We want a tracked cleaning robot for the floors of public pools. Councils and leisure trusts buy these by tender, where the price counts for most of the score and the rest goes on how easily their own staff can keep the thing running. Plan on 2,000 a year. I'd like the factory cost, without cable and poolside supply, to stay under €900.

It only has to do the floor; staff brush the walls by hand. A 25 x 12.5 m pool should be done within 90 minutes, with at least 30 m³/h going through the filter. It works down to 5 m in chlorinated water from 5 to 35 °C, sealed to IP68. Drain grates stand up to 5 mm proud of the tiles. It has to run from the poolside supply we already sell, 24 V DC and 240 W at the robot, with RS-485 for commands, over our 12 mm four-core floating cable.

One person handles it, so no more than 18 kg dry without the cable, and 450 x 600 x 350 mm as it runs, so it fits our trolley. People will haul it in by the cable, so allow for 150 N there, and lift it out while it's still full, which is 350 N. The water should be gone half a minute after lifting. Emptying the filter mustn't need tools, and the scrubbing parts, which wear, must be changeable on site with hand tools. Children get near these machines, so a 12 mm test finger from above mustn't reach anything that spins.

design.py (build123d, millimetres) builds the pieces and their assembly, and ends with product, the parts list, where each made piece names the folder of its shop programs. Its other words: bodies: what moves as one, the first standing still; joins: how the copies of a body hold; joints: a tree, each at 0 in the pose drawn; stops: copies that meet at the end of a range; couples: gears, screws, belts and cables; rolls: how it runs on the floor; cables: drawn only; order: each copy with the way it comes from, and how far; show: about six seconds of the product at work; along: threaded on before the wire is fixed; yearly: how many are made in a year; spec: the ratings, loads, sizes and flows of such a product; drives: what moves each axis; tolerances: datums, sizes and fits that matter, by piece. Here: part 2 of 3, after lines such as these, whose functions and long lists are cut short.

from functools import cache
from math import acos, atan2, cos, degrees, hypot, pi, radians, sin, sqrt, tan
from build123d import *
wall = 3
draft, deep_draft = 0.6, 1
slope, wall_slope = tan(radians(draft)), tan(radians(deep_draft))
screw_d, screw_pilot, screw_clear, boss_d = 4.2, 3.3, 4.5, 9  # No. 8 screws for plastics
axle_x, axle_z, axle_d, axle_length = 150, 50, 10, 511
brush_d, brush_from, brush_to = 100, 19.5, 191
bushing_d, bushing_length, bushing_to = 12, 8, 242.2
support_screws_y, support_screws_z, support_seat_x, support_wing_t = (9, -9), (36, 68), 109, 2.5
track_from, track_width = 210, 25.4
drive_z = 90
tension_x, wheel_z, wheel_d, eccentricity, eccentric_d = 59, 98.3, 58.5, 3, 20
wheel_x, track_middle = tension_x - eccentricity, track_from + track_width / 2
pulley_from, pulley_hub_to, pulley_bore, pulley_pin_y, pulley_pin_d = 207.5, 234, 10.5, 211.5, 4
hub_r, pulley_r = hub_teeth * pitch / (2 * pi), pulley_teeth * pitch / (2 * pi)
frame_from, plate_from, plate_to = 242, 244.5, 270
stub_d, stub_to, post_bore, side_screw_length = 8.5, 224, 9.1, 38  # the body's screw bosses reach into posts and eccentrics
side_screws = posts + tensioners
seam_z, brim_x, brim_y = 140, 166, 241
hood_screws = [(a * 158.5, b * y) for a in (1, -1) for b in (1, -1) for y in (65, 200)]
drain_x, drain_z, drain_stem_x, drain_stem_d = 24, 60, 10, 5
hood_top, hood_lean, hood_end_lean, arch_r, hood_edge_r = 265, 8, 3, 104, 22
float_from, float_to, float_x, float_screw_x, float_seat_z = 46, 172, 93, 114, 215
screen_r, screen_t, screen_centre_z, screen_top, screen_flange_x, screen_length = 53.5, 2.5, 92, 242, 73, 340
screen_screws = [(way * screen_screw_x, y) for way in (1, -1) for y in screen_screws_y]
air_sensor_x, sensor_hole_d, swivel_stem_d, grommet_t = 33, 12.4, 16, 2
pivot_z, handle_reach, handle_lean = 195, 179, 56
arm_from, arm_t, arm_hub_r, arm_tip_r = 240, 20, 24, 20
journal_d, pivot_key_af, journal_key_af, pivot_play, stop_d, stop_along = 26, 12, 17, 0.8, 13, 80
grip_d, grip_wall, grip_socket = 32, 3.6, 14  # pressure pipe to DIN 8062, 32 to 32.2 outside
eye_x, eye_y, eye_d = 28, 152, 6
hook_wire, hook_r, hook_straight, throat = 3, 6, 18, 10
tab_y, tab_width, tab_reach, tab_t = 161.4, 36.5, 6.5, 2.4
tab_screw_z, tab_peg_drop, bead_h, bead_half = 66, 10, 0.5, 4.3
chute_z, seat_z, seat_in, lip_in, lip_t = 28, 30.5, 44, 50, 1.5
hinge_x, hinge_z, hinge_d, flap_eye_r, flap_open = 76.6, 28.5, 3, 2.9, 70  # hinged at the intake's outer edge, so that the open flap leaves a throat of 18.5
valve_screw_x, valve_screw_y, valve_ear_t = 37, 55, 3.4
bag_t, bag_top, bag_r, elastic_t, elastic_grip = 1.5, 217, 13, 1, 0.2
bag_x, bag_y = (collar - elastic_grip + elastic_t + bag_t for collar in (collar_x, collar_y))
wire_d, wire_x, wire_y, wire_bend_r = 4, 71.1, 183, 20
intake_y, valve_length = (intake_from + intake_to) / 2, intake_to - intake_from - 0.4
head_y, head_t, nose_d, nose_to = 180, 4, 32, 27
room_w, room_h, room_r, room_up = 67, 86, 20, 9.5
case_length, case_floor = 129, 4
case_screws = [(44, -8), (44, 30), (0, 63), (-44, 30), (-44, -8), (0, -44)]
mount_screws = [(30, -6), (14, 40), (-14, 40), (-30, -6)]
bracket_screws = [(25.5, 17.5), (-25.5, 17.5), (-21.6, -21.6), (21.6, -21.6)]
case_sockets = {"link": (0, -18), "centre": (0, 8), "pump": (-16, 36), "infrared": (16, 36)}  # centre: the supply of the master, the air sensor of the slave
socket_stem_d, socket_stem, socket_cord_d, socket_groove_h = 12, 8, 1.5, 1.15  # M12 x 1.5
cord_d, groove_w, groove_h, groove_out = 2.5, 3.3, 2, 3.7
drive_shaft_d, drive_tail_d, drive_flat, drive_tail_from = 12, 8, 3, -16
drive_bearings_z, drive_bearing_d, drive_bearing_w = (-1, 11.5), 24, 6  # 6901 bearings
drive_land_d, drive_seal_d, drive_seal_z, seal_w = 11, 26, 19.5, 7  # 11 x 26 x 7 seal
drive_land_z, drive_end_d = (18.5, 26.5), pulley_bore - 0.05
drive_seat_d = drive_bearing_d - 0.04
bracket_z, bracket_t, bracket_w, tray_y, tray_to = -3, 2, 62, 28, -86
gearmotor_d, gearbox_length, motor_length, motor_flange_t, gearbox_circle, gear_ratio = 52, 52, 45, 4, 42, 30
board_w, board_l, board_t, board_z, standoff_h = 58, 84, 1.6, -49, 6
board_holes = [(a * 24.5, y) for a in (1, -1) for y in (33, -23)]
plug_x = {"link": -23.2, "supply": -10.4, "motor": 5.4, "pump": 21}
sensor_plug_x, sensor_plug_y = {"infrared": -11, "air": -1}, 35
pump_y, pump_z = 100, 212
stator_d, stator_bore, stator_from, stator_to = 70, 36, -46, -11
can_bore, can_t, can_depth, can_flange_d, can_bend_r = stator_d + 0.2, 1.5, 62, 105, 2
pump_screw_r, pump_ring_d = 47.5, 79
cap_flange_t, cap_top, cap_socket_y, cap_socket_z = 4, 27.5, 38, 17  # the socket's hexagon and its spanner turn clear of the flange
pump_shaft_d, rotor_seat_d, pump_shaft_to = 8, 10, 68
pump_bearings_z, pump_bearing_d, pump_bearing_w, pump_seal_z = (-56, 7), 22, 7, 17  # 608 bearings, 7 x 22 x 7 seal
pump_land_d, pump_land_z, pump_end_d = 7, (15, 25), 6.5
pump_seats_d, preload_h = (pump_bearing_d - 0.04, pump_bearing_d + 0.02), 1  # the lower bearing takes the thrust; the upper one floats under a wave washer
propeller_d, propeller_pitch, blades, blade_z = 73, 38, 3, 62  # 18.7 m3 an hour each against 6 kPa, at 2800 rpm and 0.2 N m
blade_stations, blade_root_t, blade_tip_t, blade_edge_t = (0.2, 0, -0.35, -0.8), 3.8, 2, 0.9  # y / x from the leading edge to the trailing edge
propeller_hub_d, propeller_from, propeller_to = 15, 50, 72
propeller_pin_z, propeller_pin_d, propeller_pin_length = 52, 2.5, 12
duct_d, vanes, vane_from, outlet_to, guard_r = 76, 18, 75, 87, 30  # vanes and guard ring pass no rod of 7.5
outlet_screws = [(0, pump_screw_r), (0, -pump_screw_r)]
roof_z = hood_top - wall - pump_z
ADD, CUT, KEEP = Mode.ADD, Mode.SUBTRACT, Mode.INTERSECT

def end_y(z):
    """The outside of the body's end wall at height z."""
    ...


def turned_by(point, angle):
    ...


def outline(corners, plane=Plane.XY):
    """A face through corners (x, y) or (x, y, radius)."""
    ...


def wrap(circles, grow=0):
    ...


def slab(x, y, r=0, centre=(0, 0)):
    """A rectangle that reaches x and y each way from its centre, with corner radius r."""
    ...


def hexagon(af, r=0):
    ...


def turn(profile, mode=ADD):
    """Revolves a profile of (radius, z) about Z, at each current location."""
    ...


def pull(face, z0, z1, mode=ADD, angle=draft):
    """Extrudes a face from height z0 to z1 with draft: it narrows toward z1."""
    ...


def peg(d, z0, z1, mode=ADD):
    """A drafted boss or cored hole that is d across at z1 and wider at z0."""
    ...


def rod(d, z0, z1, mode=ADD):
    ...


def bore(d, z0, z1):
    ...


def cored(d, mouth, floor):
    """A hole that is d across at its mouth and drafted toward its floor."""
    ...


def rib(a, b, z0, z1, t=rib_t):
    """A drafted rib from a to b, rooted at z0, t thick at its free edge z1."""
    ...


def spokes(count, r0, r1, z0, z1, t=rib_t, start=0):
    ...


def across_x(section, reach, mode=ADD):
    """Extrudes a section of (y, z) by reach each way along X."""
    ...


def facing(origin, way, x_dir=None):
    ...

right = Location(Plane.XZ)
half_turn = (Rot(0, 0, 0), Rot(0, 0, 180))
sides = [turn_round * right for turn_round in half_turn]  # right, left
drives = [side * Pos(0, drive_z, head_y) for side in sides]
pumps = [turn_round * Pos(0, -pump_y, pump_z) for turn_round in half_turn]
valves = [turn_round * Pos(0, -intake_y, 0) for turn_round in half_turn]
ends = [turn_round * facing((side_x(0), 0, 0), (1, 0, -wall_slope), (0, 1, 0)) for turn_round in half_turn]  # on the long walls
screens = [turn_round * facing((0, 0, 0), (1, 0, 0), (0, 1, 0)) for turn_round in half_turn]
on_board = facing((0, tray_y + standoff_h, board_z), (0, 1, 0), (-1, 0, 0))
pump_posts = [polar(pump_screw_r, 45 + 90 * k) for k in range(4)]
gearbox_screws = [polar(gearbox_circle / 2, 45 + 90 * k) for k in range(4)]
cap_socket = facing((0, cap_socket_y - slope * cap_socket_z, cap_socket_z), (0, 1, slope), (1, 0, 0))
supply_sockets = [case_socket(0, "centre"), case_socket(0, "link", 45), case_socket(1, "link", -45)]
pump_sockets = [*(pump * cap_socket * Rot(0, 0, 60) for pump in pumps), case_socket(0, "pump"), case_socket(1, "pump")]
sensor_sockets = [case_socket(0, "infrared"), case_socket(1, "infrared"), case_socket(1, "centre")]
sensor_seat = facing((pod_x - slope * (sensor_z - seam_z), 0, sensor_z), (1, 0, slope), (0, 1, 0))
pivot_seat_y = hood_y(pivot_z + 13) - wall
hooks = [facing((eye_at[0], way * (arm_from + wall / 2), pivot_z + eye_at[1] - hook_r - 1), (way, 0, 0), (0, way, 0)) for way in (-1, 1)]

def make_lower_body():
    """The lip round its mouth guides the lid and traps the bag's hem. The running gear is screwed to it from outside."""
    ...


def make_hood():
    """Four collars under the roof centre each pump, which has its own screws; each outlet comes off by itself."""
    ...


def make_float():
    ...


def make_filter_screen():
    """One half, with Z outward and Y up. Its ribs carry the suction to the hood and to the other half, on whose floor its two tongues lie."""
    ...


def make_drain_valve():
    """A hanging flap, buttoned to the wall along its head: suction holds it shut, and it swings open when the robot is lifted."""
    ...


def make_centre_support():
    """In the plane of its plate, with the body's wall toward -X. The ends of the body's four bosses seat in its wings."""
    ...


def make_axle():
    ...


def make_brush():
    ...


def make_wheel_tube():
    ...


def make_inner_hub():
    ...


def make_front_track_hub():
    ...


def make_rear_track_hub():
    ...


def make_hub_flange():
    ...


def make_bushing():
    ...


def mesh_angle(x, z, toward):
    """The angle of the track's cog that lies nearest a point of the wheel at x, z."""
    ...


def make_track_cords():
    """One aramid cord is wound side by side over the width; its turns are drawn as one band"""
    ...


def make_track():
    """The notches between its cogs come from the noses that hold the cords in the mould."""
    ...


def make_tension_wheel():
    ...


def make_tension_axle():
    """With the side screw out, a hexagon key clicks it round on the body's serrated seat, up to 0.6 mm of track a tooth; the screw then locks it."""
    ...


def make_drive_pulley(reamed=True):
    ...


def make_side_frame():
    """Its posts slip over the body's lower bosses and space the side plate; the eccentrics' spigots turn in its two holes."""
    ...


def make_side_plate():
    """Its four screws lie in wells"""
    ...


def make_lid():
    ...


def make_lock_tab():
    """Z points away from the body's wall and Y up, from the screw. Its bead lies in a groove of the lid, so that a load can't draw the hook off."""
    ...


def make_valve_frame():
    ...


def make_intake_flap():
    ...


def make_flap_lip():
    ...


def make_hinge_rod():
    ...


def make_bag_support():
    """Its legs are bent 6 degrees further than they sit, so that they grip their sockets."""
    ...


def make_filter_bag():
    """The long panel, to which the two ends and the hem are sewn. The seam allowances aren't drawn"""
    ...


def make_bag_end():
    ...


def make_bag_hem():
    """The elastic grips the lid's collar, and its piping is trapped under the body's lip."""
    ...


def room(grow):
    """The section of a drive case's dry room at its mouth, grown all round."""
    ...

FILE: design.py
@cache
def seal_flange():
    with BuildSketch() as flange:
        add(room(7.5))
        with Locations(*case_screws):
            Circle(5.2)
    return flange.face()


def make_drive_head(bored=True):
    seat = end_y(drive_z) - wall - head_y
    with BuildPart() as posts:
        with Locations(*mount_screws):
            peg(boss_d - 0.2, head_t, nose_to)
        for x, y in mount_screws:
            rib((x * 0.1, y * 0.1), (x, y), head_t, seat - 4, 2)
        across_x([(y, seat + wall_slope * y) for y in (-50, 70)] + [(70, 0), (-50, 0)], room_w, KEEP)
    with BuildPart() as head:
        pull(seal_flange(), 0, head_t, angle=0)
        pull(room(groove_out + groove_w / 2), 0, groove_h, CUT, 0)
        pull(room(groove_out - groove_w / 2), 0, groove_h, angle=0)
        pull(room(-0.2), 0, bracket_z, angle=3)
        pull(room(-2.4), bracket_z, 0, CUT)
        add(posts.part)
        peg(nose_d - 0.4, head_t, nose_to)
        peg(nose_d, 0, bracket_z)
        with Locations(*bracket_screws):
            peg(boss_d, 0, bracket_z)
            peg(boss_d - 0.4, head_t, 15)
            cored(screw_pilot, bracket_z, 12.5)
        with Locations(*case_screws):
            peg(boss_d - 0.4, head_t, 13.5)
            cored(screw_pilot, 0, 13.5)
        with Locations(*mount_screws):
            cored(screw_pilot, seat + 1, head_t + 0.5)
        r, seal, floor = drive_bearing_d / 2, drive_seal_d / 2, drive_bearings_z[1] + drive_bearing_w
        turn([(0, bracket_z), (r + 0.5, bracket_z), (r - 0.3, bracket_z + 0.8), (r - 0.55, floor), (r - 2, floor), (r - 2, drive_seal_z),
              (seal, drive_seal_z), (seal, nose_to - 0.5), (seal + 0.3, nose_to), (0, nose_to)], CUT)
        if bored:
            bore(drive_seat_d, bracket_z, floor)
    return head.part


def make_drive_case(tapped=True):
    floor = case_floor - case_length
    with BuildPart() as case:
        pull(room(wall), 0, -case_length, angle=deep_draft)
        fillet(case.faces().sort_by(Axis.Z)[0].edges(), 4)
        pull(seal_flange(), 0, -head_t, angle=0)
        pull(room(0), 0, floor, CUT, deep_draft)
        with Locations(*case_screws):
            bore(screw_clear, 0, -head_t)
        with Locations(*case_sockets.values()):
            peg(socket_stem_d + 5, floor, floor + 3)
            bore(socket_stem_d if tapped else socket_stem_d - 2, -case_length, floor + 3)
    return case.part


def bracket_plan(top):
    bottom = room_up - room_h / 2 + 2.5
    return [(bracket_w / 2, top), (-bracket_w / 2, top), (-bracket_w / 2, bottom, room_r - 2.5), (bracket_w / 2, bottom, room_r - 2.5)]


def make_motor_bracket():
    z, t = bracket_z, bracket_t
    with BuildPart() as bracket:
        pull(outline(bracket_plan(tray_y - t)), z, z - t, angle=0)
        across_x([(tray_y - t, z), (tray_y + t, z, 2 * t), (tray_y + t, tray_to), (tray_y, tray_to), (tray_y, z - t, t), (tray_y - t, z - t)], bracket_w / 2)
        bore(drive_bearing_d + 0.3, z, z - t)
        with Locations(*bracket_screws, *gearbox_screws):
            bore(screw_clear, z, z - t)
        with Locations(*(on_board * Pos(x, y) for x, y in board_holes)):
            bore(4.2, -standoff_h, 0)  # M3 clinch standoffs
    return bracket.part


def seal_land(seat_d, d, span, end_d, end, stock):
    """A shaft's outline from its outer bearing to its end; stock is left on the land for grinding."""
    (z0, z1), r = span, end_d / 2
    return [(seat_d / 2, z0 - 1), (d / 2 + stock, z0), (d / 2 + stock, z1), (r, z1 + 1.5), (r, end - 1), (r - 0.3, end), (0, end)]


def cross_hole(d, shaft_d):
    """A hole along Z through a shaft, countersunk at both ends."""
    r, out = d / 2, shaft_d / 2
    turn([(0, -out), (r + 0.6, -out), (r, 0.6 - out), (r, out - 0.6), (r + 0.6, out), (0, out)], CUT)


def drive_shaft_profile(stock=0):
    r, tail, end, first = drive_shaft_d / 2, drive_tail_d / 2 - 0.02, pulley_hub_to - head_y - 0.4, drive_bearings_z[0]
    return [(0, drive_tail_from), (tail - 0.5, drive_tail_from), (tail, drive_tail_from + 0.5), (tail, first), (r - 0.4, first), (r, first + 0.4), (r, first + drive_bearing_w),
            (7.5, first + drive_bearing_w), (7.5, drive_bearings_z[1]), (r, drive_bearings_z[1]), *seal_land(drive_shaft_d, drive_land_d, drive_land_z, drive_end_d, end, stock)]


drive_flat_to, drive_thread_depth = -2.5, 11


def make_drive_shaft():
    end = drive_shaft_profile()[-1][1]
    with BuildPart() as shaft:
        turn(drive_shaft_profile())
        pull(slab(5, 2, centre=(0, drive_flat + 2)), drive_tail_from, drive_flat_to, CUT, 0)
        turn([(0, end), (2, end), (2, end - drive_thread_depth), (1.65, end - drive_thread_depth), (1.65, end - 13), (0, end - 14)], CUT)  # M4
        with Locations(facing((0, 0, pulley_pin_y - head_y), (0, 1, 0))):
            cross_hole(pulley_pin_d, drive_end_d)
    return shaft.part


gearbox_face = bracket_z - bracket_t
motor_face = gearbox_face - gearbox_length
motor_shaft_d, motor_flat = 6, 2.5


def make_gearbox_housing():
    r, z0, z1 = gearmotor_d / 2, gearbox_face, motor_face
    with BuildPart() as housing:
        turn([(9, z0 + 3.8), (11.6, z0 + 3.8), (11.95, z0 + 3.4), (11.95, z0), (r - 0.5, z0), (r, z0 - 0.5), (r, z1 + 0.5), (r - 0.5, z1), (9, z1), (9, z1 + 9), (r - 4, z1 + 9), (r - 4, z0 - 14), (9, z0 - 14)])
        with Locations(*gearbox_screws):
            bore(4, z0, z0 - 10)
            bore(3, z1, z1 + 8)
    return housing.part


def make_planet_carrier():
    """The output of the gearbox with its planet stages, whose teeth aren't drawn"""
    with BuildPart() as carrier:
        rod(17.9, gearbox_face + 3.4, gearbox_face - 15)
        rod(gearmotor_d - 8.4, gearbox_face - 14.2, motor_face + 9.2)
        bore(10.4, motor_face, motor_face + 18)
        with BuildSketch(Plane.XY.offset(drive_tail_from - 1)):
            Circle(drive_tail_d / 2)
            add(slab(5, 2, centre=(0, drive_flat + 2.02)), mode=CUT)
        extrude(amount=drive_flat_to - drive_tail_from + 0.8, mode=CUT)
        bore(drive_tail_d, drive_flat_to - 0.2, 0)
    return carrier.part


def make_drive_stator():
    r, z0, z1 = gearmotor_d / 2, motor_face, motor_face - motor_length
    with BuildPart() as stator:
        turn([(3.05, z0 + 2), (8.95, z0 + 2), (8.95, z0), (r - 0.5, z0), (r, z0 - 0.5), (r, z1, 1.5), (0, z1), (0, z1 + 2), (3.05, z1 + 2), (3.05, z1 + 9), (13.4, z1 + 9), (13.4, z0 - 7), (3.05, z0 - 7)])
        with Locations(*gearbox_screws):
            bore(3.4, z0, z1)
            bore(6.4, z0 - motor_flange_t, z1)
    return stator.part


def make_drive_rotor():
    z0, z1 = motor_face, motor_face - motor_length
    with BuildPart() as rotor:
        rod(motor_shaft_d, z1 + 2.2, z0 + 17)
        rod(26, z1 + 9.2, z0 - 7.2)
        pull(slab(3, 1, centre=(0, motor_flat + 1)), z0 + 6, z0 + 17, CUT, 0)
    return rotor.part


def make_sun_pinion():
    """It sits on the flat of the motor's shaft, with retaining compound."""
    with BuildPart() as pinion:
        with BuildSketch(Plane.XY.offset(motor_face + 7)):
            Circle(5)
            Circle(motor_shaft_d / 2 + 0.02, mode=CUT)
            add(slab(2.5, 0.5, centre=(0, motor_flat + 0.52)))
        extrude(amount=10)
    return pinion.part


def circuit_board(*plugs):
    pegs = [plug_x[plug] + x for plug in plugs for x in ((-2.35, 2.35) if plug == "motor" else (0,))]
    with BuildPart() as board:
        pull(slab(board_w / 2, board_l / 2, 2), 0, board_t, angle=0)
        with Locations(*board_holes):
            bore(3.2, 0, board_t)
        with Locations(*((x, 4.6 - board_l / 2) for x in pegs)):
            bore(3, 0, board_t)  # pegs of the Micro-Fit 3.0 headers
    return board.part


def make_master_board():
    return circuit_board("link", "supply", "motor", "pump")


def make_slave_board():
    return circuit_board("supply", "motor", "pump")


plug_out = 8


def power_plug(columns, rows):
    """A Micro-Fit 3.0 header with its latched plug, from the board's edge."""
    half, high = 1.5 * columns + 1.8, 3 * rows + 1.4
    with BuildPart() as plug:
        pull(slab(half, 4.9, centre=(0, 4.9)), 0, high, angle=0)
        pull(slab(half - 1.3, plug_out / 2, centre=(0, -plug_out / 2)), 0.4, high - 0.2, angle=0)
        pull(slab(1.7, 4.5, centre=(0, -1)), high - 0.2, high + 1.4, angle=0)
    return plug.part


def make_sensor_plug():
    """A three-way JST PH header with its plug."""
    with BuildPart() as plug:
        pull(slab(3.95, 2.25), 0, 6, angle=0)
        pull(slab(3.3, 1.7), 6, 7.5, angle=0)
    return plug.part


# Pumps
def can_profile(grow):
    r = can_bore / 2 + grow
    return [(0, can_t - can_depth - grow), (r, can_t - can_depth - grow, can_bend_r + grow), (r, -grow, can_bend_r + can_t - grow), (can_flange_d / 2, -grow)]


def make_pump_can():
    with BuildPart() as can:
        turn([*can_profile(0), *reversed(can_profile(can_t))])
        with Locations(*pump_posts):
            bore(screw_clear, -can_t, 0)
    return can.part


def make_end_shield(bored=True):
    """It is bonded into the can together with the stator, both on one centring mandrel."""
    floor, r, seat, low = can_t - can_depth, can_bore / 2 - 0.4, pump_bearing_d / 2, pump_bearings_z[0]
    with BuildPart() as shield:
        turn([(0, floor), (r - 0.2, floor, 3), (r - 0.06, stator_from), (r - 2.2, stator_from), (r - 2.4, floor + 2.5, 1), (seat + 3, floor + 2.5),
              (seat + 2.8, low + pump_bearing_w), (seat + 0.4, low + pump_bearing_w), (seat - 0.3, low + pump_bearing_w - 0.7),
              (seat - 0.45, low), (seat - 1.5, low), (seat - 1.6, floor + 2.5), (0, floor + 2.5)])
        spokes(6, seat + 1, r - 1, floor + 2.4, floor + 5.5)
        if bored:
            bore(pump_seats_d[0], low, low + pump_bearing_w)
    return shield.part


def make_pump_stator():
    with BuildPart() as stator:
        inner, outer = stator_bore / 2, stator_d / 2
        turn([(inner, stator_from), (inner + 1, stator_from), (inner + 1, stator_from - 8, 3), (outer - 3.5, stator_from - 8, 3), (outer - 3.5, stator_from), (outer, stator_from),
              (outer, stator_to), (outer - 3.5, stator_to), (outer - 3.5, stator_to + 8, 3), (inner + 1, stator_to + 8, 3), (inner + 1, stator_to), (inner, stator_to)])
    return stator.part


def make_pump_rotor():
    with BuildPart() as rotor:
        rod(stator_bore - 1, stator_from, stator_to)
        bore(rotor_seat_d, stator_from, stator_to)
    return rotor.part


def pump_shaft_profile(stock=0):
    r, seat, (low, high) = pump_shaft_d / 2, rotor_seat_d / 2 - 0.02, pump_bearings_z
    return [(0, low), (r - 0.4, low), (r, low + 0.4), (r, low + pump_bearing_w), (seat - 0.3, low + pump_bearing_w), (seat, low + pump_bearing_w + 1), (seat, stator_to), (seat + 0.75, stator_to),
            (seat + 0.75, high), (r, high), *seal_land(pump_shaft_d, pump_land_d, pump_land_z, pump_end_d, pump_shaft_to, stock)]


pump_thread_depth = 8


def make_pump_shaft():
    end = pump_shaft_to
    with BuildPart() as shaft:
        turn(pump_shaft_profile())
        turn([(0, end), (1.5, end), (1.5, end - pump_thread_depth), (1.25, end - pump_thread_depth), (1.25, end - 10), (0, end - 10.75)], CUT)  # M3
        with Locations(facing((0, 0, propeller_pin_z), (1, 0, 0))):
            cross_hole(propeller_pin_d, pump_end_d)
    return shaft.part


upper_seat_z = (pump_bearings_z[1] - 2, pump_bearings_z[1] + pump_bearing_w + preload_h)


def make_pump_cap(machined=True):
    """It closes the can, holds the upper bearing and the seal, and hangs from the hood by its four posts."""
    r, seat, ring = can_bore / 2 - 0.1, pump_bearing_d / 2, (pump_ring_d + cord_d) / 2
    mouth_z, floor_z, deck = *upper_seat_z, cap_top - wall
    with BuildPart() as cap:
        turn([(0, cap_top), (r + 0.4, cap_top, 4), (r + 0.7, cap_flange_t), (ring + 4, cap_flange_t), (ring + 4.05, groove_h + 0.5), (ring + 4, 0), (r, 0), (r - 0.06, -5.5), (r - 0.6, -6.5), (0, -6.5)])
        pull(slab(11, 6, 2, (0, cap_socket_y - 6)), 0, cap_top - 0.5)
        turn([(0, -6.5), (r - 2.2, -6.5), (r - 2.5, deck, 1), (seat + 3.2, deck, 1), (seat + 3, mouth_z), (seat + 0.5, mouth_z), (seat - 0.3, mouth_z + 0.8), (seat - 0.45, floor_z), (seat - 2, floor_z),
              (seat - 2, pump_seal_z), (seat, pump_seal_z), (seat, pump_seal_z + seal_w), (seat + 0.9, cap_top), (0, cap_top)], CUT)
        spokes(4, r - 1, pump_screw_r, cap_flange_t - 1, cap_top - 4, 2, 45)
        with Locations(*pump_posts):
            peg(boss_d - 0.4, 0, roof_z)
            for mouth in (0, roof_z):
                cored(screw_pilot, mouth, roof_z / 2)
        turn([(ring - groove_w / 2, 0), (ring + groove_w / 2, 0), (ring + groove_w / 2, groove_h), (ring - groove_w / 2, groove_h)], CUT)
        if machined:
            bore(pump_seats_d[1], mouth_z, floor_z)
            with Locations(cap_socket):
                bore(socket_stem_d, -socket_stem - 1, 1)
    return cap.part


def blade_rise(x, y):
    """A left-handed blade, so that the drag tightens the hub's screw. It steepens toward its trailing edge."""
    return blade_z - propeller_pitch / (2 * pi) * y / x


def blade_section(x, t):
    halves = (blade_edge_t / 2, t / 2, t / 2, blade_edge_t / 2)
    skin = lambda way: [(k * x, blade_rise(x, k * x) + way * half) for k, half in zip(blade_stations, halves)][::way]
    return outline(skin(1) + skin(-1), Plane.YZ.offset(x))


def make_propeller():
    r = propeller_hub_d / 2
    with BuildPart() as blade:
        loft([blade_section(4.5, blade_root_t), blade_section(propeller_d / 2 + 2, blade_tip_t)], ruled=True)
        rod(propeller_d, propeller_from, propeller_to, KEEP)
    with BuildPart() as propeller:
        turn([(0, propeller_from), (r - 0.15, propeller_from), (r, blade_z), (r - 0.12, propeller_to, 2.5), (0, propeller_to)])
        with PolarLocations(0, blades):
            add(blade.part)
        bore(pump_end_d + 0.1, propeller_from, pump_shaft_to + 0.3)
        peg(pump_end_d + 0.1, propeller_from, pump_shaft_to - 4.5, CUT)
        turn([(0, pump_shaft_to), (1.7, pump_shaft_to), (1.7, propeller_to - 1.66), (3.36, propeller_to), (0, propeller_to)], CUT)  # ISO 10642 M3
        pull(slab(propeller_pin_length / 2 + 0.3, propeller_pin_d / 2 + 0.12), propeller_from, propeller_pin_z + propeller_pin_d / 2, CUT)
    return propeller.part


def make_outlet():
    r, base = duct_d / 2, roof_z + wall
    with BuildPart() as outlet:
        turn([(r + 1.6, roof_z - 1), (r + 2.4, roof_z - 1), (r + 2.5, base), (r + 5, base), (r + 5, base + wall, 0.8), (r + 3.3, base + wall, 0.8), (r + 2.8, outlet_to, 1.2), (r, outlet_to, 0.8),
              (r - 0.2, vane_from), (r + 0.1, roof_z + 1.5)])
        with PolarLocations(0, len(outlet_screws), 90):
            pull(outline([(r + 2, -8), (pump_screw_r + 5.5, -5.5, 5), (pump_screw_r + 5.5, 5.5, 5), (r + 2, 8)]), base, base + wall)
        turn([(0, outlet_to), (12, outlet_to, 2), (12.2, vane_from), (0, vane_from)])
        spokes(vanes, 11, r + 1, vane_from, outlet_to - 1.5, 1.4)
        turn([(guard_r - 0.81, vane_from), (guard_r + 0.81, vane_from), (guard_r + 0.7, outlet_to - 1.5), (guard_r - 0.7, outlet_to - 1.5)])
        peg(19, vane_from, outlet_to - 2.5, CUT)
        with Locations(*outlet_screws):
            bore(screw_clear, base, base + wall)
    return outlet.part


# Handle
@cache
def arm_form(inset):
    with BuildPart() as form:
        pull(wrap([(0, 0, arm_hub_r), (0, handle_reach, arm_tip_r)], -inset), 0, arm_t - inset, angle=3)
        fillet(form.faces().sort_by(Axis.Z)[-1].edges(), 7 - inset)
    return form.part


grip_bore = grip_d - 2 * grip_wall


def make_handle_arm():
    """Its tapered socket takes the pipe by its outside, for solvent cement."""
    with BuildPart() as ribs:
        with Locations((0, handle_reach)):
            peg(grip_d + 2 * wall, arm_t, 0)
        for y in (50, 90, 130):
            rib((-arm_hub_r, y), (arm_hub_r, y), arm_t, 0)
        rib((0, -arm_hub_r), (0, handle_reach + arm_tip_r), arm_t, 0)
        add(arm_form(wall / 2), mode=KEEP)
    with BuildPart() as arm:
        add(arm_form(0))
        pull(slab(eye_x + 8, 8.5, 8, (0, eye_y)), 0, wall, angle=0)
        add(arm_form(wall), mode=CUT)
        add(ribs.part)
        peg(journal_d + 2 * wall, arm_t - 1, 0)
        peg(journal_d + 0.5, arm_t, 0, CUT)
        with Locations((0, handle_reach)):
            r = grip_d / 2 + 0.1
            turn([(0, 0), (r + 0.8, 0), (r + 0.15, 0.7), (r, grip_socket), (r - 1.5, grip_socket), (r - 3.8, arm_t - wall), (0, arm_t - wall)], CUT)
        with Locations((eye_x, eye_y), (-eye_x, eye_y)):
            bore(eye_d, 0, wall)
    return arm.part


def make_handle_tube():
    with BuildPart() as tube:
        rod(grip_d, -arm_from - grip_socket, arm_from + grip_socket)
        bore(grip_bore, -arm_from - grip_socket, arm_from + grip_socket)
    return tube.part


def make_inner_axle_piece():
    """A flanged nut that is keyed into the hood from inside."""
    length = arm_from - pivot_play - 0.2 - pivot_seat_y
    with BuildPart() as piece:
        turn([(0, -2.5), (12, -2.5, 1), (12, 0), (0, 0)])
        pull(hexagon(pivot_key_af, 1.2), 0, 2.8)
        peg(boss_d - 0.4, 0, length)
        peg(boss_d - 0.4, -2.5, -6)
        cored(screw_pilot, length, -4)
    return piece.part


def make_outer_axle_piece():
    """The handle's journal, from the arm's inner face. A screw draws it against the hood, and its hexagon keeps the handle from turning it loose."""
    r, top, seat = journal_d / 2, arm_t + pivot_play, -pivot_play
    with BuildPart() as piece:
        turn([(r - 0.5, seat), (r, seat + 0.5), (r + slope * top, top), (r + 4, top), (r + 4, top + wall, 2),
              (r - 2.6, top + wall, 1), (r - 2.8, seat + wall, 1), (screw_clear / 2, seat + wall), (screw_clear / 2, seat)])
        pull(hexagon(journal_key_af, 2.2), seat, seat - wall, angle=2)
        peg(journal_key_af - 4, seat - wall, seat, CUT)
    return piece.part


def make_snap_hook():
    """From the centre of its upper bend; the throat is on -X."""
    tip = (hook_straight - throat) / 2
    with BuildPart() as hook:
        with BuildLine() as path:
            Line((-hook_r, -tip), (-hook_r, 0))
            ThreePointArc((-hook_r, 0), (0, hook_r), (hook_r, 0))
            Line((hook_r, 0), (hook_r, -hook_straight))
            ThreePointArc((hook_r, -hook_straight), (0, -hook_straight - hook_r), (-hook_r, -hook_straight))
            Line((-hook_r, -hook_straight), (-hook_r, tip - hook_straight))
        with BuildSketch(Plane((-hook_r, -tip, 0), z_dir=(0, 1, 0))):
            Circle(hook_wire / 2)
        sweep(path=path.line)
    return hook.part


def make_hook_gate():
    with BuildPart() as gate:
        with Locations(facing((-hook_r, -hook_straight / 2, 0), (0, 1, 0))):
            rod(hook_wire + 1, -throat / 2, throat / 2)
    return gate.part


# Bought parts
@cache
def tapping_screw(d, length):
    head, high = 1.9 * d, 0.83 * d
    with BuildPart() as screw:
        turn([(0, -length), (0.1 * d, -length), (d / 2, 0.8 * d - length), (d / 2, 0), (head / 2, 0), (head / 2, 0.58 * high), (0.32 * head, high), (0, high)])
        with PolarLocations(0, 2, 0, 180):
            pull(slab(0.55 * d, 0.11 * d), high, 0.35 * high, CUT, 0)
    return screw.part


@cache
def machine_screw(d, length, head_profile, socket=None):
    """With a hexagon socket of that size, or else a cross recess."""
    top = head_profile[-1][1]
    with BuildPart() as screw:
        turn([(0, -length), (0.39 * d, -length), (d / 2, 0.12 * d - length), *head_profile, (0, top)])
        if socket:
            pull(hexagon(socket), top, top - 0.55 * socket, CUT, 0)
        else:
            with PolarLocations(0, 2, 0, 180):
                pull(slab(0.5 * d, 0.11 * d), top, 0.4 * top, CUT, 0)
    return screw.part


def button_screw(length):
    return machine_screw(4, length, ((2, 0), (3.8, 0), (3.8, 0.35), (3.2, 1.3), (1.6, 2.2)), 2.5)


def pan_screw(length):
    return machine_screw(3, length, ((1.5, 0), (2.8, 0), (2.8, 1.1), (1.6, 2.4)))


def nut(d, af, high, collar=0):
    with BuildPart() as part:
        pull(hexagon(af), 0, high, angle=0)
        edge = 0.08 * af
        turn([(0, 0), (af / 2, 0), (0.6 * af, edge), (0.6 * af, high - edge), (af / 2, high), (0, high)], KEEP)
        if collar:
            turn([(0, high), (0.47 * af, high), (0.47 * af, high + collar, 0.6), (0, high + collar)])
        bore(d, 0, high + collar)
    return part.part


def ring(inner, outer, width, edge=0):
    with BuildPart() as part:
        rod(outer, 0, width)
        if edge:
            chamfer(part.edges().filter_by(GeomType.CIRCLE), edge)
        bore(inner, 0, width)
    return part.part


def dowel(d, length):
    with BuildPart() as pin:
        rod(d, 0, length)
        chamfer(pin.edges().filter_by(GeomType.CIRCLE), 0.1 * d)
    return pin.part


def push_on_clip():
    r = hinge_d / 2 - 0.03
    with BuildPart() as clip:
        turn([(r, 0.9), (2.6, 0), (4, 0), (4, 0.25), (2.7, 0.25), (r, 1.25)])
    return clip.part


def shaft_seal(shaft, outer):
    """Twin lips, the open side toward the water; the lips are drawn as they press on the shaft."""
    r, big = shaft / 2, outer / 2 + 0.08
    with BuildPart() as seal:
        turn([(r - 0.1, 0), (big - 0.4, 0), (big, 0.6), (big, seal_w), (big - 1.4, seal_w), (big - 1.4, 1.8), (r + 2.4, 1.8), (r + 2.4, 6), (r + 0.8, 6), (r - 0.2, 4.8), (r + 0.7, 3), (r + 0.7, 1.2), (r - 0.1, 0.6)])
    return seal.part


def make_wave_washer():
    """Three waves, drawn a little into the bearing and the cap."""
    inner, outer, t, rise = 8.6, 10.85, 0.25, preload_h + 0.2
    with BuildPart() as washer:
        for start in range(0, 360, 60):
            sections = [Rot(0, 0, angle) * Plane.XZ.location * slab((outer - inner) / 2, t / 2, centre=((outer + inner) / 2, (preload_h + (rise - t) * cos(radians(3 * angle))) / 2))
                        for angle in range(start, start + 61, 10)]
            loft(sections, ruled=True)
    return washer.part


socket_depth, socket_length, sensor_plug_length, supply_plug_length, elbow_out, elbow_down = 8, 12, 30, 40, 16, 22
sensor_lead_d, pump_lead_d, supply_lead_d, floating_cable_d = 5, 6, 7.4, 12


def panel_socket(d):
    """For a plug whose thread is d across. The groove under its hexagon takes an O-ring."""
    r = socket_stem_d / 2
    with BuildPart() as socket:
        rod(socket_stem_d, -socket_stem, 0)
        pull(hexagon(18), 0, 3.5, angle=0)
        turn([(r, 0), (r + 2, 0), (r + 2, socket_groove_h), (r, socket_groove_h)], CUT)
        rod(d + 2.8, 3.5, socket_length)
        bore(d, socket_length - socket_depth, socket_length)
    return socket.part


def lead_plug(d, length, tail_d):
    """A moulded round plug with its threaded ring; its nose points to -Z."""
    r = d / 2
    with BuildPart() as plug:
        turn([(0, 1 - socket_depth), (r - 0.5, 1 - socket_depth), (r, 1.5 - socket_depth), (r, 0), (r + 1.4, 0), (r + 1.4, 9), (r + 0.8, 9), (r + 0.8, 0.7 * length), (tail_d / 2, length), (0, length)])
    return plug.part


def straight_plug(d, length, lead_d):
    """It is moulded round its lead, which runs on to the contacts in its nose."""
    with BuildPart() as plug:
        add(lead_plug(d, length, lead_d + 2))
        bore(lead_d + 0.1, -socket_depth, length)
    return plug.part


def angle_plug(d, lead_d):
    """Its lead leaves along Y; the cores run on round the corner to the contacts in its nose."""
    r = d / 2 - 0.5
    with BuildPart() as plug:
        add(lead_plug(d, elbow_out + r + 1.5, 2 * r))
        with Locations(facing((0, 0, elbow_out), (0, 1, 0))):
            turn([(0, 0), (r, 0), (r, 13), (lead_d / 2 + 0.6, elbow_down), (0, elbow_down)])
            bore(d / 2, 0, elbow_down)
        bore(d / 2 + 0.2, -socket_depth, elbow_out + d / 4 + 0.3)
    return plug.part


def o_ring(inner, cord):
    with BuildPart() as part:
        Torus((inner + cord) / 2, cord / 2)
    return part.part


def make_case_o_ring():
    with BuildPart() as part:
        sweep(Face(Wire.make_circle(cord_d / 2, Plane((room_w / 2 + groove_out, room_up, 0), z_dir=(0, 1, 0)))), room(groove_out).outer_wire())
    return part.part


sensor_stem = 14


def make_infrared_sensor():
    with BuildPart() as sensor:
        pull(slab(21, 11, 9), 0, 9, angle=6)
        fillet(sensor.faces().sort_by(Axis.Z)[-1].edges(), 1.5)
        with Locations((-9, 0), (9, 0)):
            turn([(0, 8.6), (3, 8.4), (5, 7.4), (6, 9), (0, 9)], CUT)
        rod(12, -sensor_stem, 0)
        bore(8, -sensor_stem, socket_depth - sensor_stem)
    return sensor.part


def make_air_sensor():
    with BuildPart() as sensor:
        turn([(0, -sensor_stem), (6, -sensor_stem), (6, 0), (11, 0), (10.5, 9, 4), (0, 9)])
        with Locations((-3.5, 0), (3.5, 0)):
            rod(2.5, 9, 11)
        bore(8, -sensor_stem, socket_depth - sensor_stem)
    return sensor.part


swivel_length, swivel_stem = 48, 14


def make_cable_swivel():
    with BuildPart() as swivel:
        turn([(0, -swivel_stem), (swivel_stem_d / 2, -swivel_stem), (swivel_stem_d / 2, 0), (14, 0), (14, 13), (12, 13), (12, 14), (14, 14), (14, 28, 3), (10.5, 32),
              (floating_cable_d / 2 + 2, swivel_length), (0, swivel_length)])
        bore(12, -swivel_stem, socket_depth - swivel_stem)
    return swivel.part


def make_grommet():
    r = swivel_stem_d / 2
    with BuildPart() as grommet:
        turn([(r, 0.2 - wall), (r + 2.1, 0.2 - wall), (r + 2.1, 0), (r + 7, 0), (r + 7, grommet_t + 0.3, 0.8), (r, grommet_t + 0.3)])
    return grommet.part


if __name__ == "__main__":
    screw, long_screw, small_screw = tapping_screw(screw_d, 16), tapping_screw(screw_d, side_screw_length), tapping_screw(3.5, 13)
    large_washer, large_socket = ring(4.3, 20, 1.2), panel_socket(12)
    flip = Rot(180, 0, 0)

    def meshed(side, x, z, toward):
        """A toothed wheel on one side, turned until a groove takes a cog of the track."""
        angle = mesh_angle(x, z, toward)
        return sides[side] * Pos(-x if side else x, z) * Rot(0, 0, 180 - angle if side else angle)

    def both(places, shape):
        return [place * shape for place in places]

    def pattern(units, points, z, turned=Location()):
        return [unit * Pos(x, y, z) * turned for unit in units for x, y in points]

    rollers = [meshed(side, way * axle_x, axle_z, (way * hub_r, 0)) for way in (1, -1) for side in (0, 1)]  # front right, front left, rear right, rear left
    pulleys = [meshed(side, 0, drive_z, (0, pulley_r)) for side in (0, 1)]
    shafts = [pulley * Pos(0, 0, head_y) * Rot(0, 0, 90) for pulley in pulleys]
    tracks = [right * Pos(0, 0, z) for z in (track_from, -track_from - track_width)]
    boards = [drive * on_board for drive in drives]
    tabs = [end * Pos(y, tab_screw_z) for end in ends for y in (tab_y, -tab_y)]
    floats = [turn_round * Pos(0, way * (float_from + float_to) / 2) for turn_round in half_turn for way in (1, -1)]

    pivots = [side * Pos(0, pivot_z, arm_from) * Rot(0, 0, lean) for side, lean in zip(sides, (-handle_lean, handle_lean))]
    sensors = [turn_round * sensor_seat for turn_round in half_turn]
    air_sensor = Pos(air_sensor_x, 0, hood_top)
    grip = turned_by((0, handle_reach), -handle_lean)
    drains = [side * facing((x, drain_z, end_y(drain_z)), (0, -wall_slope, 1), (1, 0, 0)) for side in sides for x in (drain_x, -drain_x)]
    flaps = [valve * Pos(hinge_x, 0, hinge_z) * right for valve in valves]

    def on_edge(board, name):
        return board * Pos(plug_x[name], -board_l / 2, board_t)

    def plugged(sockets):
        return [socket * Pos(0, 0, socket_length) for socket in sockets]

    assembly = Compound(children=[
        Pos() * make_lower_body(),  # Lower body-1
        Pos() * make_hood(),  # Hood-1
        *both(pattern([Pos()], hood_screws, seam_z + wall), screw),  # Hood screw
        *both(drains, make_drain_valve()),  # Drain valve
        *both(tabs, make_lock_tab()),  # Lock tab
        *both([tab * Pos(0, 0, tab_t - 0.6) for tab in tabs], button_screw(10)),  # Tab screw
        *both([tab * Pos(0, 0, -wall) * flip for tab in tabs], nut(4, 7, 3.2, 1.8)),  # Tab nut
        *both(sides, make_centre_support()),  # Centre support
        *both([facing((way * (support_seat_x + support_wing_t), y, z), (way, 0, 0)) for way in (1, -1) for y in support_screws_y for z in support_screws_z], screw),  # Support screw
        *both([right * Pos(x, axle_z) for x in (axle_x, -axle_x)], make_axle()),  # Axle
        *both(rollers, make_brush()),  # Brush
        *both(rollers, make_wheel_tube()),  # Wheel tube
        *both(rollers, make_inner_hub()),  # Inner hub
        *both(rollers[:2], make_front_track_hub()),  # Front track hub
        *both(rollers[2:], make_rear_track_hub()),  # Rear track hub
        *both(rollers, make_hub_flange()),  # Hub flange
        *both([roller * Pos(0, 0, bushing_to - bushing_length) for roller in rollers], make_bushing()),  # Bushing
        *both(pattern(sides, [(axle_x, axle_z), (-axle_x, axle_z)], bushing_to + 0.05), ring(10.5, 20, 2)),  # Thrust washer
        *both(tracks, make_track()),  # Track
        *both(tracks, make_track_cords()),  # Track cords
        *both([side * turn_round * Pos(tension_x, way * wheel_z) for side in sides for turn_round, way in zip(half_turn, (1, -1))], make_tension_axle()),  # Tension axle
        *both([side * Pos(x, wheel_z) for side in sides for x in (wheel_x, -wheel_x)], make_tension_wheel()),  # Tension wheel
        *both(sides, make_side_frame()),  # Side frame
        *both(sides, make_side_plate()),  # Side plate
        *both(pattern(sides, side_screws, plate_from + wall), long_screw),  # Side screw
        *both(drives, make_drive_head()),  # Drive head
        *both(drives, make_drive_case()),  # Drive case
        *both([drive * Pos(0, 0, groove_h / 2) for drive in drives], make_case_o_ring()),  # Case O-ring
        *both(pattern(drives, case_screws, -head_t, flip), screw),  # Case screw
        *both([side * Pos(x, drive_z + z, end_y(drive_z + z)) for side in sides for x, z in mount_screws], screw),  # Mount screw
        *both(supply_sockets, large_socket),  # Supply socket
        *both(pump_sockets, large_socket),  # Pump socket
        *both(sensor_sockets, panel_socket(8)),  # Sensor socket
        *both([socket * Pos(0, 0, socket_groove_h / 2) for socket in supply_sockets + pump_sockets + sensor_sockets], o_ring(socket_stem_d, socket_cord_d)),  # Socket O-ring
        *both(plugged(supply_sockets), angle_plug(12, supply_lead_d)),  # Supply angle plug
        *both(plugged(pump_sockets), angle_plug(12, pump_lead_d)),  # Pump lead plug
        *both(plugged(sensor_sockets), angle_plug(8, sensor_lead_d)),  # Sensor angle plug
        *both(drives, make_motor_bracket()),  # Motor bracket
        *both(pattern(drives, bracket_screws, gearbox_face, flip), screw),  # Bracket screw
        *both(drives, make_gearbox_housing()),  # Gearbox housing
        *both(shafts, make_planet_carrier()),  # Planet carrier
        *both(drives, make_drive_stator()),  # Drive motor stator
        *both(drives, make_drive_rotor()),  # Drive motor rotor
        *both(drives, make_sun_pinion()),  # Sun pinion
        *both(pattern(drives, gearbox_screws, motor_face - motor_flange_t, flip), pan_screw(10)),  # Motor screw with thread lock
        *both(pattern(drives, gearbox_screws, bracket_z), button_screw(10)),  # Gearbox screw with thread lock
        *both(shafts, make_drive_shaft()),  # Drive shaft
        *both([drive * Pos(0, 0, z) for drive in drives for z in drive_bearings_z], ring(16.4, drive_bearing_d, drive_bearing_w, 0.3)),  # Drive bearing outer ring
        *both([drive * Pos(0, 0, z) for drive in drives for z in drive_bearings_z], ring(drive_shaft_d, 15.8, drive_bearing_w)),  # Drive bearing inner ring
        *both([drive * Pos(0, 0, drive_seal_z) for drive in drives], shaft_seal(drive_land_d, drive_seal_d)),  # Drive shaft seal
        *both(pulleys, make_drive_pulley()),  # Drive pulley
        *both([pulley * facing((-15, 0, pulley_pin_y), (1, 0, 0)) for pulley in pulleys], dowel(pulley_pin_d, 30)),  # Pulley pin
        *both([pulley * Pos(0, 0, pulley_hub_to) for pulley in pulleys], large_washer),  # Pulley washer
        *both([pulley * Pos(0, 0, pulley_hub_to + 1.2) for pulley in pulleys], button_screw(10)),  # Pulley screw with thread lock
        *both(pattern(boards, board_holes, -standoff_h), ring(3, 4.2, standoff_h)),  # Standoff
        boards[0] * make_master_board(),  # Master board-1
        boards[1] * make_slave_board(),  # Slave board-1
        *both(pattern(boards, board_holes, board_t), pan_screw(6)),  # Board screw
        *both([on_edge(board, "supply") for board in boards], power_plug(3, 2)),  # Power plug
        on_edge(boards[0], "link") * power_plug(2, 2),  # Link plug-1
        *both([on_edge(board, "motor") for board in boards], power_plug(4, 2)),  # Motor plug
        *both([on_edge(board, "pump") for board in boards], power_plug(3, 1)),  # Pump plug
        *both([boards[k] * Pos(sensor_plug_x[name], sensor_plug_y, board_t) for k, name in ((0, "infrared"), (1, "infrared"), (1, "air"))], make_sensor_plug()),  # Sensor plug
        *both(pumps, make_pump_can()),  # Pump can
        *both(pumps, make_end_shield()),  # End shield
        *both(pumps, make_pump_stator()),  # Pump motor stator
        *both(pumps, make_pump_rotor()),  # Pump motor rotor
        *both(pumps, make_pump_shaft()),  # Pump shaft
        *both([pump * Pos(0, 0, z) for pump in pumps for z in pump_bearings_z], ring(13.1, pump_bearing_d, pump_bearing_w, 0.3)),  # Pump bearing outer ring
        *both([pump * Pos(0, 0, z) for pump in pumps for z in pump_bearings_z], ring(pump_shaft_d, 12.5, pump_bearing_w)),  # Pump bearing inner ring
        *both([pump * Pos(0, 0, pump_bearings_z[1] + pump_bearing_w) for pump in pumps], make_wave_washer()),  # Wave washer
        *both(pumps, make_pump_cap()),  # Pump cap
        *both([pump * Pos(0, 0, groove_h / 2) for pump in pumps], o_ring(pump_ring_d, cord_d)),  # Pump O-ring
        *both(pattern(pumps, pump_posts, -can_t, flip), screw),  # Can screw
        *both([pump * Pos(0, 0, pump_seal_z) for pump in pumps], shaft_seal(pump_land_d, pump_bearing_d)),  # Pump shaft seal
        *both(pumps, make_propeller()),  # Propeller
        *both([pump * facing((-propeller_pin_length / 2, 0, propeller_pin_z), (1, 0, 0)) for pump in pumps], dowel(propeller_pin_d, propeller_pin_length)),  # Propeller pin
        *both([pump * Pos(0, 0, propeller_to) for pump in pumps], machine_screw(3, 10, ((1.5, -1.86), (3.36, 0)), 2)),  # Propeller screw with thread lock
        *both(pumps, make_outlet()),  # Outlet
        *both(pattern(pumps, pump_posts, roof_z + wall), screw),  # Pump screw
        *both(pattern(pumps, outlet_screws, roof_z + 2 * wall), screw),  # Outlet screw
        *both(floats, make_float()),  # Float
        *both([place * Pos(float_screw_x, 0, float_seat_z) * flip for place in floats], large_washer),  # Float washer
        *both([place * Pos(float_screw_x, 0, float_seat_z - 1.2) * flip for place in floats], screw),  # Float screw
        *both(sensors, make_infrared_sensor()),  # Infrared sensor
        air_sensor * make_air_sensor(),  # Air sensor-1
        *both([place * Pos(0, 0, -wall) * flip for place in (*sensors, air_sensor)], nut(12, 18, 6)),  # Sensor nut
        *both([place * Pos(0, 0, -sensor_stem) * flip for place in (*sensors, air_sensor)], straight_plug(8, sensor_plug_length, sensor_lead_d)),  # Sensor lead plug
        Pos(0, 0, hood_top + grommet_t - swivel_stem) * flip * straight_plug(12, supply_plug_length, supply_lead_d),  # Supply lead plug-1
        Pos(0, 0, hood_top) * make_grommet(),  # Cable grommet-1
        Pos(0, 0, hood_top + grommet_t) * make_cable_swivel(),  # Cable swivel-1
        Pos(0, 0, hood_top - wall) * flip * nut(swivel_stem_d, 24, 8),  # Swivel nut-1
        *both(pivots, make_handle_arm()),  # Handle arm
        right * Pos(grip[0], pivot_z + grip[1]) * make_handle_tube(),  # Handle tube-1
        *both([side * Pos(0, pivot_z, pivot_seat_y) for side in sides], make_inner_axle_piece()),  # Inner axle piece
        *both([side * Pos(0, pivot_z, arm_from) for side in sides], make_outer_axle_piece()),  # Outer axle piece
        *both([pivot * Pos(0, 0, wall - pivot_play) for pivot in pivots], screw),  # Handle screw
        *both(hooks, make_snap_hook()),  # Snap hook
        *both(hooks, make_hook_gate()),  # Hook gate
        *both(screens, make_filter_screen()),  # Filter screen
        *both(pattern([Pos()], screen_screws, screen_top - screen_t, flip), screw),  # Screen screw
        Pos() * make_lid(),  # Lid-1
        *both(valves, make_valve_frame()),  # Valve frame
        *both(pattern(valves, [(valve_screw_x, valve_screw_y), (valve_screw_x, -valve_screw_y)], chute_z + valve_ear_t), small_screw),  # Valve screw
        *both(flaps, make_intake_flap()),  # Intake flap
        *both(flaps, make_flap_lip()),  # Flap lip
        *both(flaps, make_hinge_rod()),  # Hinge rod
        *both([flap * end * Pos(0, 0, valve_length / 2) for flap in flaps for end in (Pos(), flip)], push_on_clip()),  # Hinge clip
        *both([Pos(x, 0) for x in (wire_x, -wire_x)], make_bag_support()),  # Bag support
        Pos() * make_filter_bag(),  # Filter bag-1
        *both([side * Pos(0, 0, bag_y - bag_t) for side in sides], make_bag_end()),  # Bag end
        Pos() * make_bag_hem(),  # Bag hem-1
    ])


def made(name, material, finish):
    return {name: {"folder": name.lower().replace(" ", "_"), "material": material, "finish": finish}}


def bought(names, what, finish=None, **more):
    return {name: {"bought": what, **({"finish": finish} if finish else {}), **more} for name in names.split(", ")}


def copies(name, count, unit=0):
    """The names of count copies, those of one unit among several like it."""
    return [f"{name}-{unit * count + k + 1}" for k in range(count)]


def thread(male, d, pitch, start, end):
    return {"male": male, "d": d, "pitch": pitch, "from": list(start), "to": list(end)}


def socket_thread(d, mouth, inward):
    return thread(False, d, 1, (0, 0, mouth), (0, 0, mouth + inward * socket_depth))


def plug_thread(d):
    return thread(True, d, 1, (0, 0, 0), (0, 0, 1 - socket_depth))


def panel_threads(d):
    return [thread(True, socket_stem_d, 1.5, (0, 0, 0), (0, 0, -socket_stem)), socket_thread(d, socket_length, -1)]


sensor_threads = [thread(True, 12, 1.5, (0, 0, 0), (0, 0, -sensor_stem)), socket_thread(8, -sensor_stem, 1)]
black, dark, grey, pale, steel = "#141415 plastic", "#38383a plastic", "#8a8a8a plastic", "#cfc5c6 plastic", "stainless steel"
gearbox = "planetary gearbox 52 mm, 30:1, 10 N m"
drive_motor = "brushless motor 52 mm, 24 V 40 W 3400 rpm 0.11 N m, with Hall sensors as its encoder"
pump_motor = "frameless brushless motor 70 x 35, 24 V 60 W 2800 rpm 0.2 N m"
snap_hook = "snap hook 3 x 33 with a sprung gate"
pieces = {
    **made("Lower body", "ASA", black), **made("Hood", "ASA", black), **made("Drain valve", "rubber EPDM", "black rubber"), **made("Lock tab", "acetal (POM)", pale),
    **made("Centre support", "acetal (POM)", "#2a2a2b plastic"), **made("Axle", "stainless steel 316", steel),
    **made("Brush", "foam", "#666465 foam"), **made("Wheel tube", "PVC", grey), **made("Inner hub", "acetal (POM)", "#7c7c7c plastic"),  # the brushes are open-celled PVA, which soaks full and gives no lift
    **made("Front track hub", "acetal (POM)", grey), **made("Rear track hub", "acetal (POM)", grey), **made("Hub flange", "acetal (POM)", grey),
    **made("Track", "TPU", "#8c8c8c plastic"), **made("Tension wheel", "acetal (POM)", grey), **made("Drive pulley", "acetal (POM)", grey),  # polyether TPU of 95 Shore A
    **made("Tension axle", "ASA", grey), **made("Side frame", "ASA", grey), **made("Side plate", "ASA", dark),
    **made("Drive head", "PBT-GF30", black), **made("Drive case", "PBT-GF30", black), **made("Motor bracket", "stainless steel 304", steel), **made("Drive shaft", "stainless steel 316", steel),
    **made("Master board", "FR4", "green"), **made("Slave board", "FR4", "green"),
    **made("Pump can", "stainless steel 316", steel), **made("End shield", "PBT-GF30", black), **made("Pump shaft", "stainless steel 316", steel), **made("Pump cap", "PBT-GF30", black),
    **made("Propeller", "PA6-GF30", "#d8d8d4 plastic"), **made("Outlet", "ASA", grey), **made("Float", "foam", "white foam"),  # the floats are closed-cell polyethylene
    **made("Handle arm", "ASA", dark), **made("Handle tube", "PVC", grey), **made("Inner axle piece", "acetal (POM)", grey), **made("Outer axle piece", "acetal (POM)", grey),
    **made("Filter screen", "PP", dark), **made("Lid", "ASA", pale), **made("Valve frame", "ASA", "#b9b3b4 plastic"), **made("Intake flap", "PVC", "#969695 plastic"), **made("Flap lip", "rubber EPDM", "black rubber"),
    **made("Hinge rod", "stainless steel 316", steel), **made("Bag support", "stainless steel 316", steel), **made("Filter bag", "fabric", "white fabric"), **made("Bag end", "fabric", "white fabric"),
    **bought("Bag hem", "piped elastic binding, 10 wide, chlorine-fast, sewn endless", "white fabric", material="fabric", grams=12),
    **bought("Track cords", "aramid cord 0.6, wound endless", "#c9b24a fabric", material="fabric", grams=7),
    **bought("Support screw", "TAPPING 4.2x16", "blackened steel", material="stainless steel 316"),
    **bought("Hood screw, Case screw, Mount screw, Bracket screw, Can screw, Pump screw, Outlet screw, Float screw, Handle screw, Screen screw", "TAPPING 4.2x16", steel, material="stainless steel 316"),
    **bought("Side screw", f"TAPPING 4.2x{side_screw_length}", steel, material="stainless steel 316"),
    **bought("Valve screw", "TAPPING 3.5x13", steel, material="stainless steel 316"),
    **bought("Tab screw, Gearbox screw with thread lock, Pulley screw with thread lock", "ISO7380 M4x10", steel, material="stainless steel 316"),
    **bought("Tab nut", "ISO10511 M4", steel, material="stainless steel 316"),
    **bought("Propeller screw with thread lock", "ISO10642 M3x10", steel, material="stainless steel 316"),
    **bought("Board screw", "ISO7045 M3x6", steel), **bought("Standoff", "STANDOFF M3x6", steel),
    **bought("Pulley pin", "ISO2338 4x30", steel, material="stainless steel 316"), **bought("Propeller pin", "ISO2338 2.5x12", steel, material="stainless steel 316"),
    **bought("Pulley washer, Float washer", "fender washer 4.3 x 20 x 1.2", steel, material="stainless steel 316", grams=2.9),
    **bought("Hinge clip", "push-on clip for a 3 mm rod", steel, material="stainless spring steel 301", grams=0.1),
    **bought("Thrust washer", "NYLON M10", "white plastic"),
    **bought("Bushing", "plain bushing 10 x 12 x 8, molybdenum-filled nylon", "dark grey plastic", material="PA6", grams=0.4),
    **bought("Drive bearing outer ring, Drive bearing inner ring", "BEARING 6901"), **bought("Pump bearing outer ring, Pump bearing inner ring", "BEARING 608"),
    **bought("Drive shaft seal", "twin-lip pressure shaft seal 11 x 26 x 7, FKM, stainless spring, 5 bar", "black rubber", material="rubber FKM", grams=4),
    **bought("Pump shaft seal", "twin-lip pressure shaft seal 7 x 22 x 7, FKM, stainless spring, 3 bar at 3000 rpm", "black rubber", material="rubber FKM", grams=4),
    **bought("Case O-ring", "O-ring 91 x 2.5, EPDM", "black rubber", material="rubber EPDM", grams=1.7), **bought("Pump O-ring", "ORING 79x2.5", "black rubber", material="rubber EPDM"),
    **bought("Socket O-ring", "ORING 12x1.5", "black rubber", material="rubber EPDM"),
    **bought("Wave washer", "wave spring washer 17.2 x 21.7 x 0.25 for a 608 bearing, 2 high when free, 30 N", "steel", material="spring steel", grams=0.3, flexible=True),
    **bought("Pump socket", "potted panel socket M12 x 1, 3 ways, 12 A, IP68, M12 x 1.5 stem, insert can be clocked", steel, material="stainless steel 316", grams=14, threads=panel_threads(12)),
    **bought("Supply socket", "potted panel socket M12 x 1, 4 ways, 12 A, IP68, M12 x 1.5 stem, insert can be clocked", steel, material="stainless steel 316", grams=14, threads=panel_threads(12)),
    **bought("Sensor socket", "potted panel socket M8 x 1, 3 ways, 3 A, IP68, M12 x 1.5 stem, insert can be clocked", steel, material="stainless steel 316", grams=12, threads=panel_threads(8)),
    **bought("Supply angle plug", "moulded angle plug M12 x 1, 4 ways, 12 A, IP68", black, material="TPU", grams=12, threads=[plug_thread(12)]),
    **bought("Sensor angle plug", "moulded angle plug M8 x 1, 3 ways, 3 A, IP68", black, material="TPU", grams=6, threads=[plug_thread(8)]),
    **bought("Pump lead plug", "moulded angle plug M12 x 1, 3 ways, 12 A, IP68", black, material="TPU", grams=12, threads=[plug_thread(12)]),
    **bought("Supply lead plug", "moulded plug M12 x 1, 4 ways, 12 A, IP68", black, material="TPU", grams=12, threads=[plug_thread(12)]),
    **bought("Sensor lead plug", "moulded plug M8 x 1, 3 ways, 3 A, IP68", black, material="TPU", grams=5, threads=[plug_thread(8)]),
    **bought("Swivel nut", "ISO4035 M16x1.5", steel, material="stainless steel 316"),
    **bought("Cable grommet", "flanged sealing grommet 16 x 20, EPDM", "black rubber", material="rubber EPDM", grams=1.6),
    **bought("Sensor nut", "ISO4035 M12x1.5", steel, material="stainless steel 316"),
    **bought("Gearbox housing", gearbox, "blackened steel", grams=400, threads=[
        thread(False, d, lead_, (x, y, z), (x, y, z + depth)) for x, y in gearbox_screws for d, lead_, z, depth in ((4, 0.7, gearbox_face, -10), (3, 0.5, motor_face, 8))]),
    **bought("Planet carrier", gearbox, "steel", grams=330), **bought("Sun pinion", gearbox, "steel", grams=4),
    **bought("Drive motor stator", drive_motor, "aluminium", grams=400), **bought("Drive motor rotor", drive_motor, "steel", grams=120),
    **bought("Motor screw with thread lock", "ISO7045 M3x10", steel),
    **bought("Pump motor stator", pump_motor, "copper", grams=900), **bought("Pump motor rotor", pump_motor, "steel", grams=230),
    **bought("Power plug", "Micro-Fit 3.0 header and plug, 2 x 3 ways, 8.5 A a contact, two contacts a pole", black, material="PA6", grams=2.8),
    **bought("Link plug", "Micro-Fit 3.0 header and plug, 2 x 2 ways, 8.5 A", black, material="PA6", grams=2),
    **bought("Motor plug", "Micro-Fit 3.0 header and plug, 2 x 4 ways, 8.5 A", black, material="PA6", grams=3.5),
    **bought("Pump plug", "Micro-Fit 3.0 header and plug, 1 x 3 ways, 8.5 A", black, material="PA6", grams=1.6),
    **bought("Sensor plug", "JST PH header and plug, 3 ways, 2 A", "white plastic", material="PA6", grams=0.4),
    **bought("Infrared sensor", "potted infrared obstacle sensor 5 V 0.1 W, IP68, M12 stem with an M8 socket", "#4a1414 plastic", material="PC", grams=16, threads=sensor_threads),
    **bought("Air sensor", "potted out-of-water sensor 5 V 0.02 W, IP68, M12 stem with an M8 socket", dark, material="PC", grams=9, threads=sensor_threads),
    **bought("Cable swivel", "sealed swivel connector with cord grip and bend relief for 12 mm cable, 4 ways, 24 V 12 A, M16 stem with an M12 socket", grey, material="acetal (POM)", grams=45,
             threads=[thread(True, swivel_stem_d, 1.5, (0, 0, 0), (0, 0, -swivel_stem)), socket_thread(12, -swivel_stem, 1)]),
    **bought("Snap hook", snap_hook, steel, material="stainless steel 316", grams=3.6), **bought("Hook gate", snap_hook, steel, material="stainless steel 316", grams=1),
}

SIDES = ("right", "left")
ROLLERS = ("front right", "front left", "rear right", "rear left")
OUTBOARD = ([0, -1, 0], [0, 1, 0])
INBOARD = OUTBOARD[::-1]
UP, DOWN = [0, 0, 1], [0, 0, -1]


def one(name, unit):
    return f"{name}-{unit + 1}"


def each(names, unit):
    return [one(name, unit) for name in names.split(", ")]


def track_hub_of(k):
    return one(("Front", "Rear")[k // 2] + " track hub", k % 2)


def put(names, way=None, travel=30, **more):
    step = {"put": [names] if isinstance(names, str) else names, **more}
    return {**step, "from": list(way), "travel": travel} if way else step


def hinge(name, at, axis, **more):
    return {"name": name, "type": "hinge", "on": "frame", "moves": name, "at": list(at), "axis": axis, **more}


def way_of(place, local=(0, 0, 1)):
    return list((place * Pos(*local)).position - place.position)


bodies, joints, joins, couples, drive_list = {"frame": []}, [], [], [], []
for k, roller in enumerate(ROLLERS):
    hub = track_hub_of(k)
    bodies[f"{roller} roller"] = [hub, *each("Brush, Wheel tube, Inner hub, Hub flange, Bushing", k)]
    joints.append(hinge(f"{roller} roller", ((axle_x, -axle_x)[k // 2], (-brush_to, brush_to)[k % 2], axle_z), [0, 1, 0]))
    # Brush and hubs are only pushed onto the tube: its hexagon drives them, and washer and centre support keep them on
    joins += [[one("Brush", k), one("Wheel tube", k), "press"], [one("Inner hub", k), one("Wheel tube", k), "press"], [hub, one("Wheel tube", k), "press"],
              [one("Hub flange", k), hub, "weld"], [one("Bushing", k), hub, "press"]]
    couples.append({"follows": f"{roller} roller", "drive": f"{SIDES[k % 2]} drive", "between": [hub, one("Drive pulley", k % 2)], "belt": one("Track", k % 2)})

for k, side in enumerate(SIDES):
    y = OUTBOARD[k][1]
    bodies[f"{side} drive"] = [*each("Drive shaft, Planet carrier, Drive pulley, Pulley pin, Pulley washer, Pulley screw with thread lock", k), *copies("Drive bearing inner ring", 2, k)]
    bodies[f"{side} motor"] = each("Drive motor rotor, Sun pinion", k)
    bodies[f"{side} propeller"] = [*each("Pump shaft, Pump motor rotor, Propeller, Propeller pin, Propeller screw with thread lock", k), *copies("Pump bearing inner ring", 2, k)]
    bodies[f"{side} flap"] = each("Intake flap, Flap lip", k)
    joints += [hinge(f"{side} drive", (0, y * head_y, drive_z), [0, 1, 0]), hinge(f"{side} motor", (0, y * (head_y + motor_face), drive_z), [0, 1, 0]),
               hinge(f"{side} propeller", (0, y * pump_y, pump_z), UP),
               hinge(f"{side} flap", (-y * hinge_x, y * intake_y, hinge_z), INBOARD[k], range=[0, flap_open], holds_by="load")]
    couples.append({"follows": f"{side} motor", "drive": f"{side} drive", "ratio": gear_ratio, "between": each("Sun pinion, Planet carrier", k), "unit": True})
    for j, wheel in enumerate(copies("Tension wheel", 2, k)):
        name = f"{side} tension wheel {j + 1}"
        bodies[name] = [wheel]
        joints.append(hinge(name, ((sides[k] * Pos((wheel_x, -wheel_x)[j], wheel_z, track_from + track_width / 2)).position), [0, 1, 0]))
        couples.append({"follows": name, "drive": f"{side} drive", "between": [wheel, one("Drive pulley", k)], "belt": one("Track", k), "crossed": True})
    drive_list += [{"joint": f"{side} drive", "by": each("Drive motor stator, Drive motor rotor", k), "rated": 2.6, "peak": 5, "speed": 680},
                   {"joint": f"{side} propeller", "by": each("Pump motor stator, Pump motor rotor", k), "rated": 0.2, "peak": 0.3, "speed": 16800}]
    board, rings = ("Master board-1", "Slave board-1")[k], copies("Pump bearing outer ring", 2, k)
    # The standoffs are clinched; the lip slides into its dovetail; the hooks hang loose in their eyes, and their gates are sprung
    joins += [*([ring_, one("Drive head", k), "press"] for ring_ in (*copies("Drive bearing outer ring", 2, k), one("Drive shaft seal", k))),
              *([ring_, one("Drive shaft", k), "press"] for ring_ in (*copies("Drive bearing inner ring", 2, k), one("Pulley pin", k))),
              *([ring_, one("Pump shaft", k), "press"] for ring_ in (*copies("Pump bearing inner ring", 2, k), one("Propeller pin", k))),
              [rings[0], one("End shield", k), "press"], [*each("Pump motor rotor, Pump shaft", k), "glue"], [*each("Pump shaft seal, Pump cap", k), "press"],
              [*each("Pump motor stator, Pump can", k), "glue"], [*each("End shield, Pump can", k), "glue"], [*each("Flap lip, Intake flap", k), "press"],
              *([clip, one("Hinge rod", k), "clamp"] for clip in copies("Hinge clip", 2, k)),
              *([standoff, one("Motor bracket", k), "press"] for standoff in copies("Standoff", 4, k)),
              [*each("Track, Track cords", k), "overmould"], [one("Bag end", k), "Filter bag-1", "sew"], [one("Bag end", k), "Bag hem-1", "sew"],
              [*each("Sun pinion, Drive motor rotor", k), "glue"], [one("Handle arm", k), "Handle tube-1", "glue"], [*each("Snap hook, Handle arm", k), "linked"]]

plugs = {"Master board-1": ["Power plug-1", "Link plug-1", "Motor plug-1", "Pump plug-1", "Sensor plug-1"],
         "Slave board-1": ["Power plug-2", "Motor plug-2", "Pump plug-2", "Sensor plug-2", "Sensor plug-3"]}
joins += [[plug, board, "solder"] for board, names in plugs.items() for plug in names]
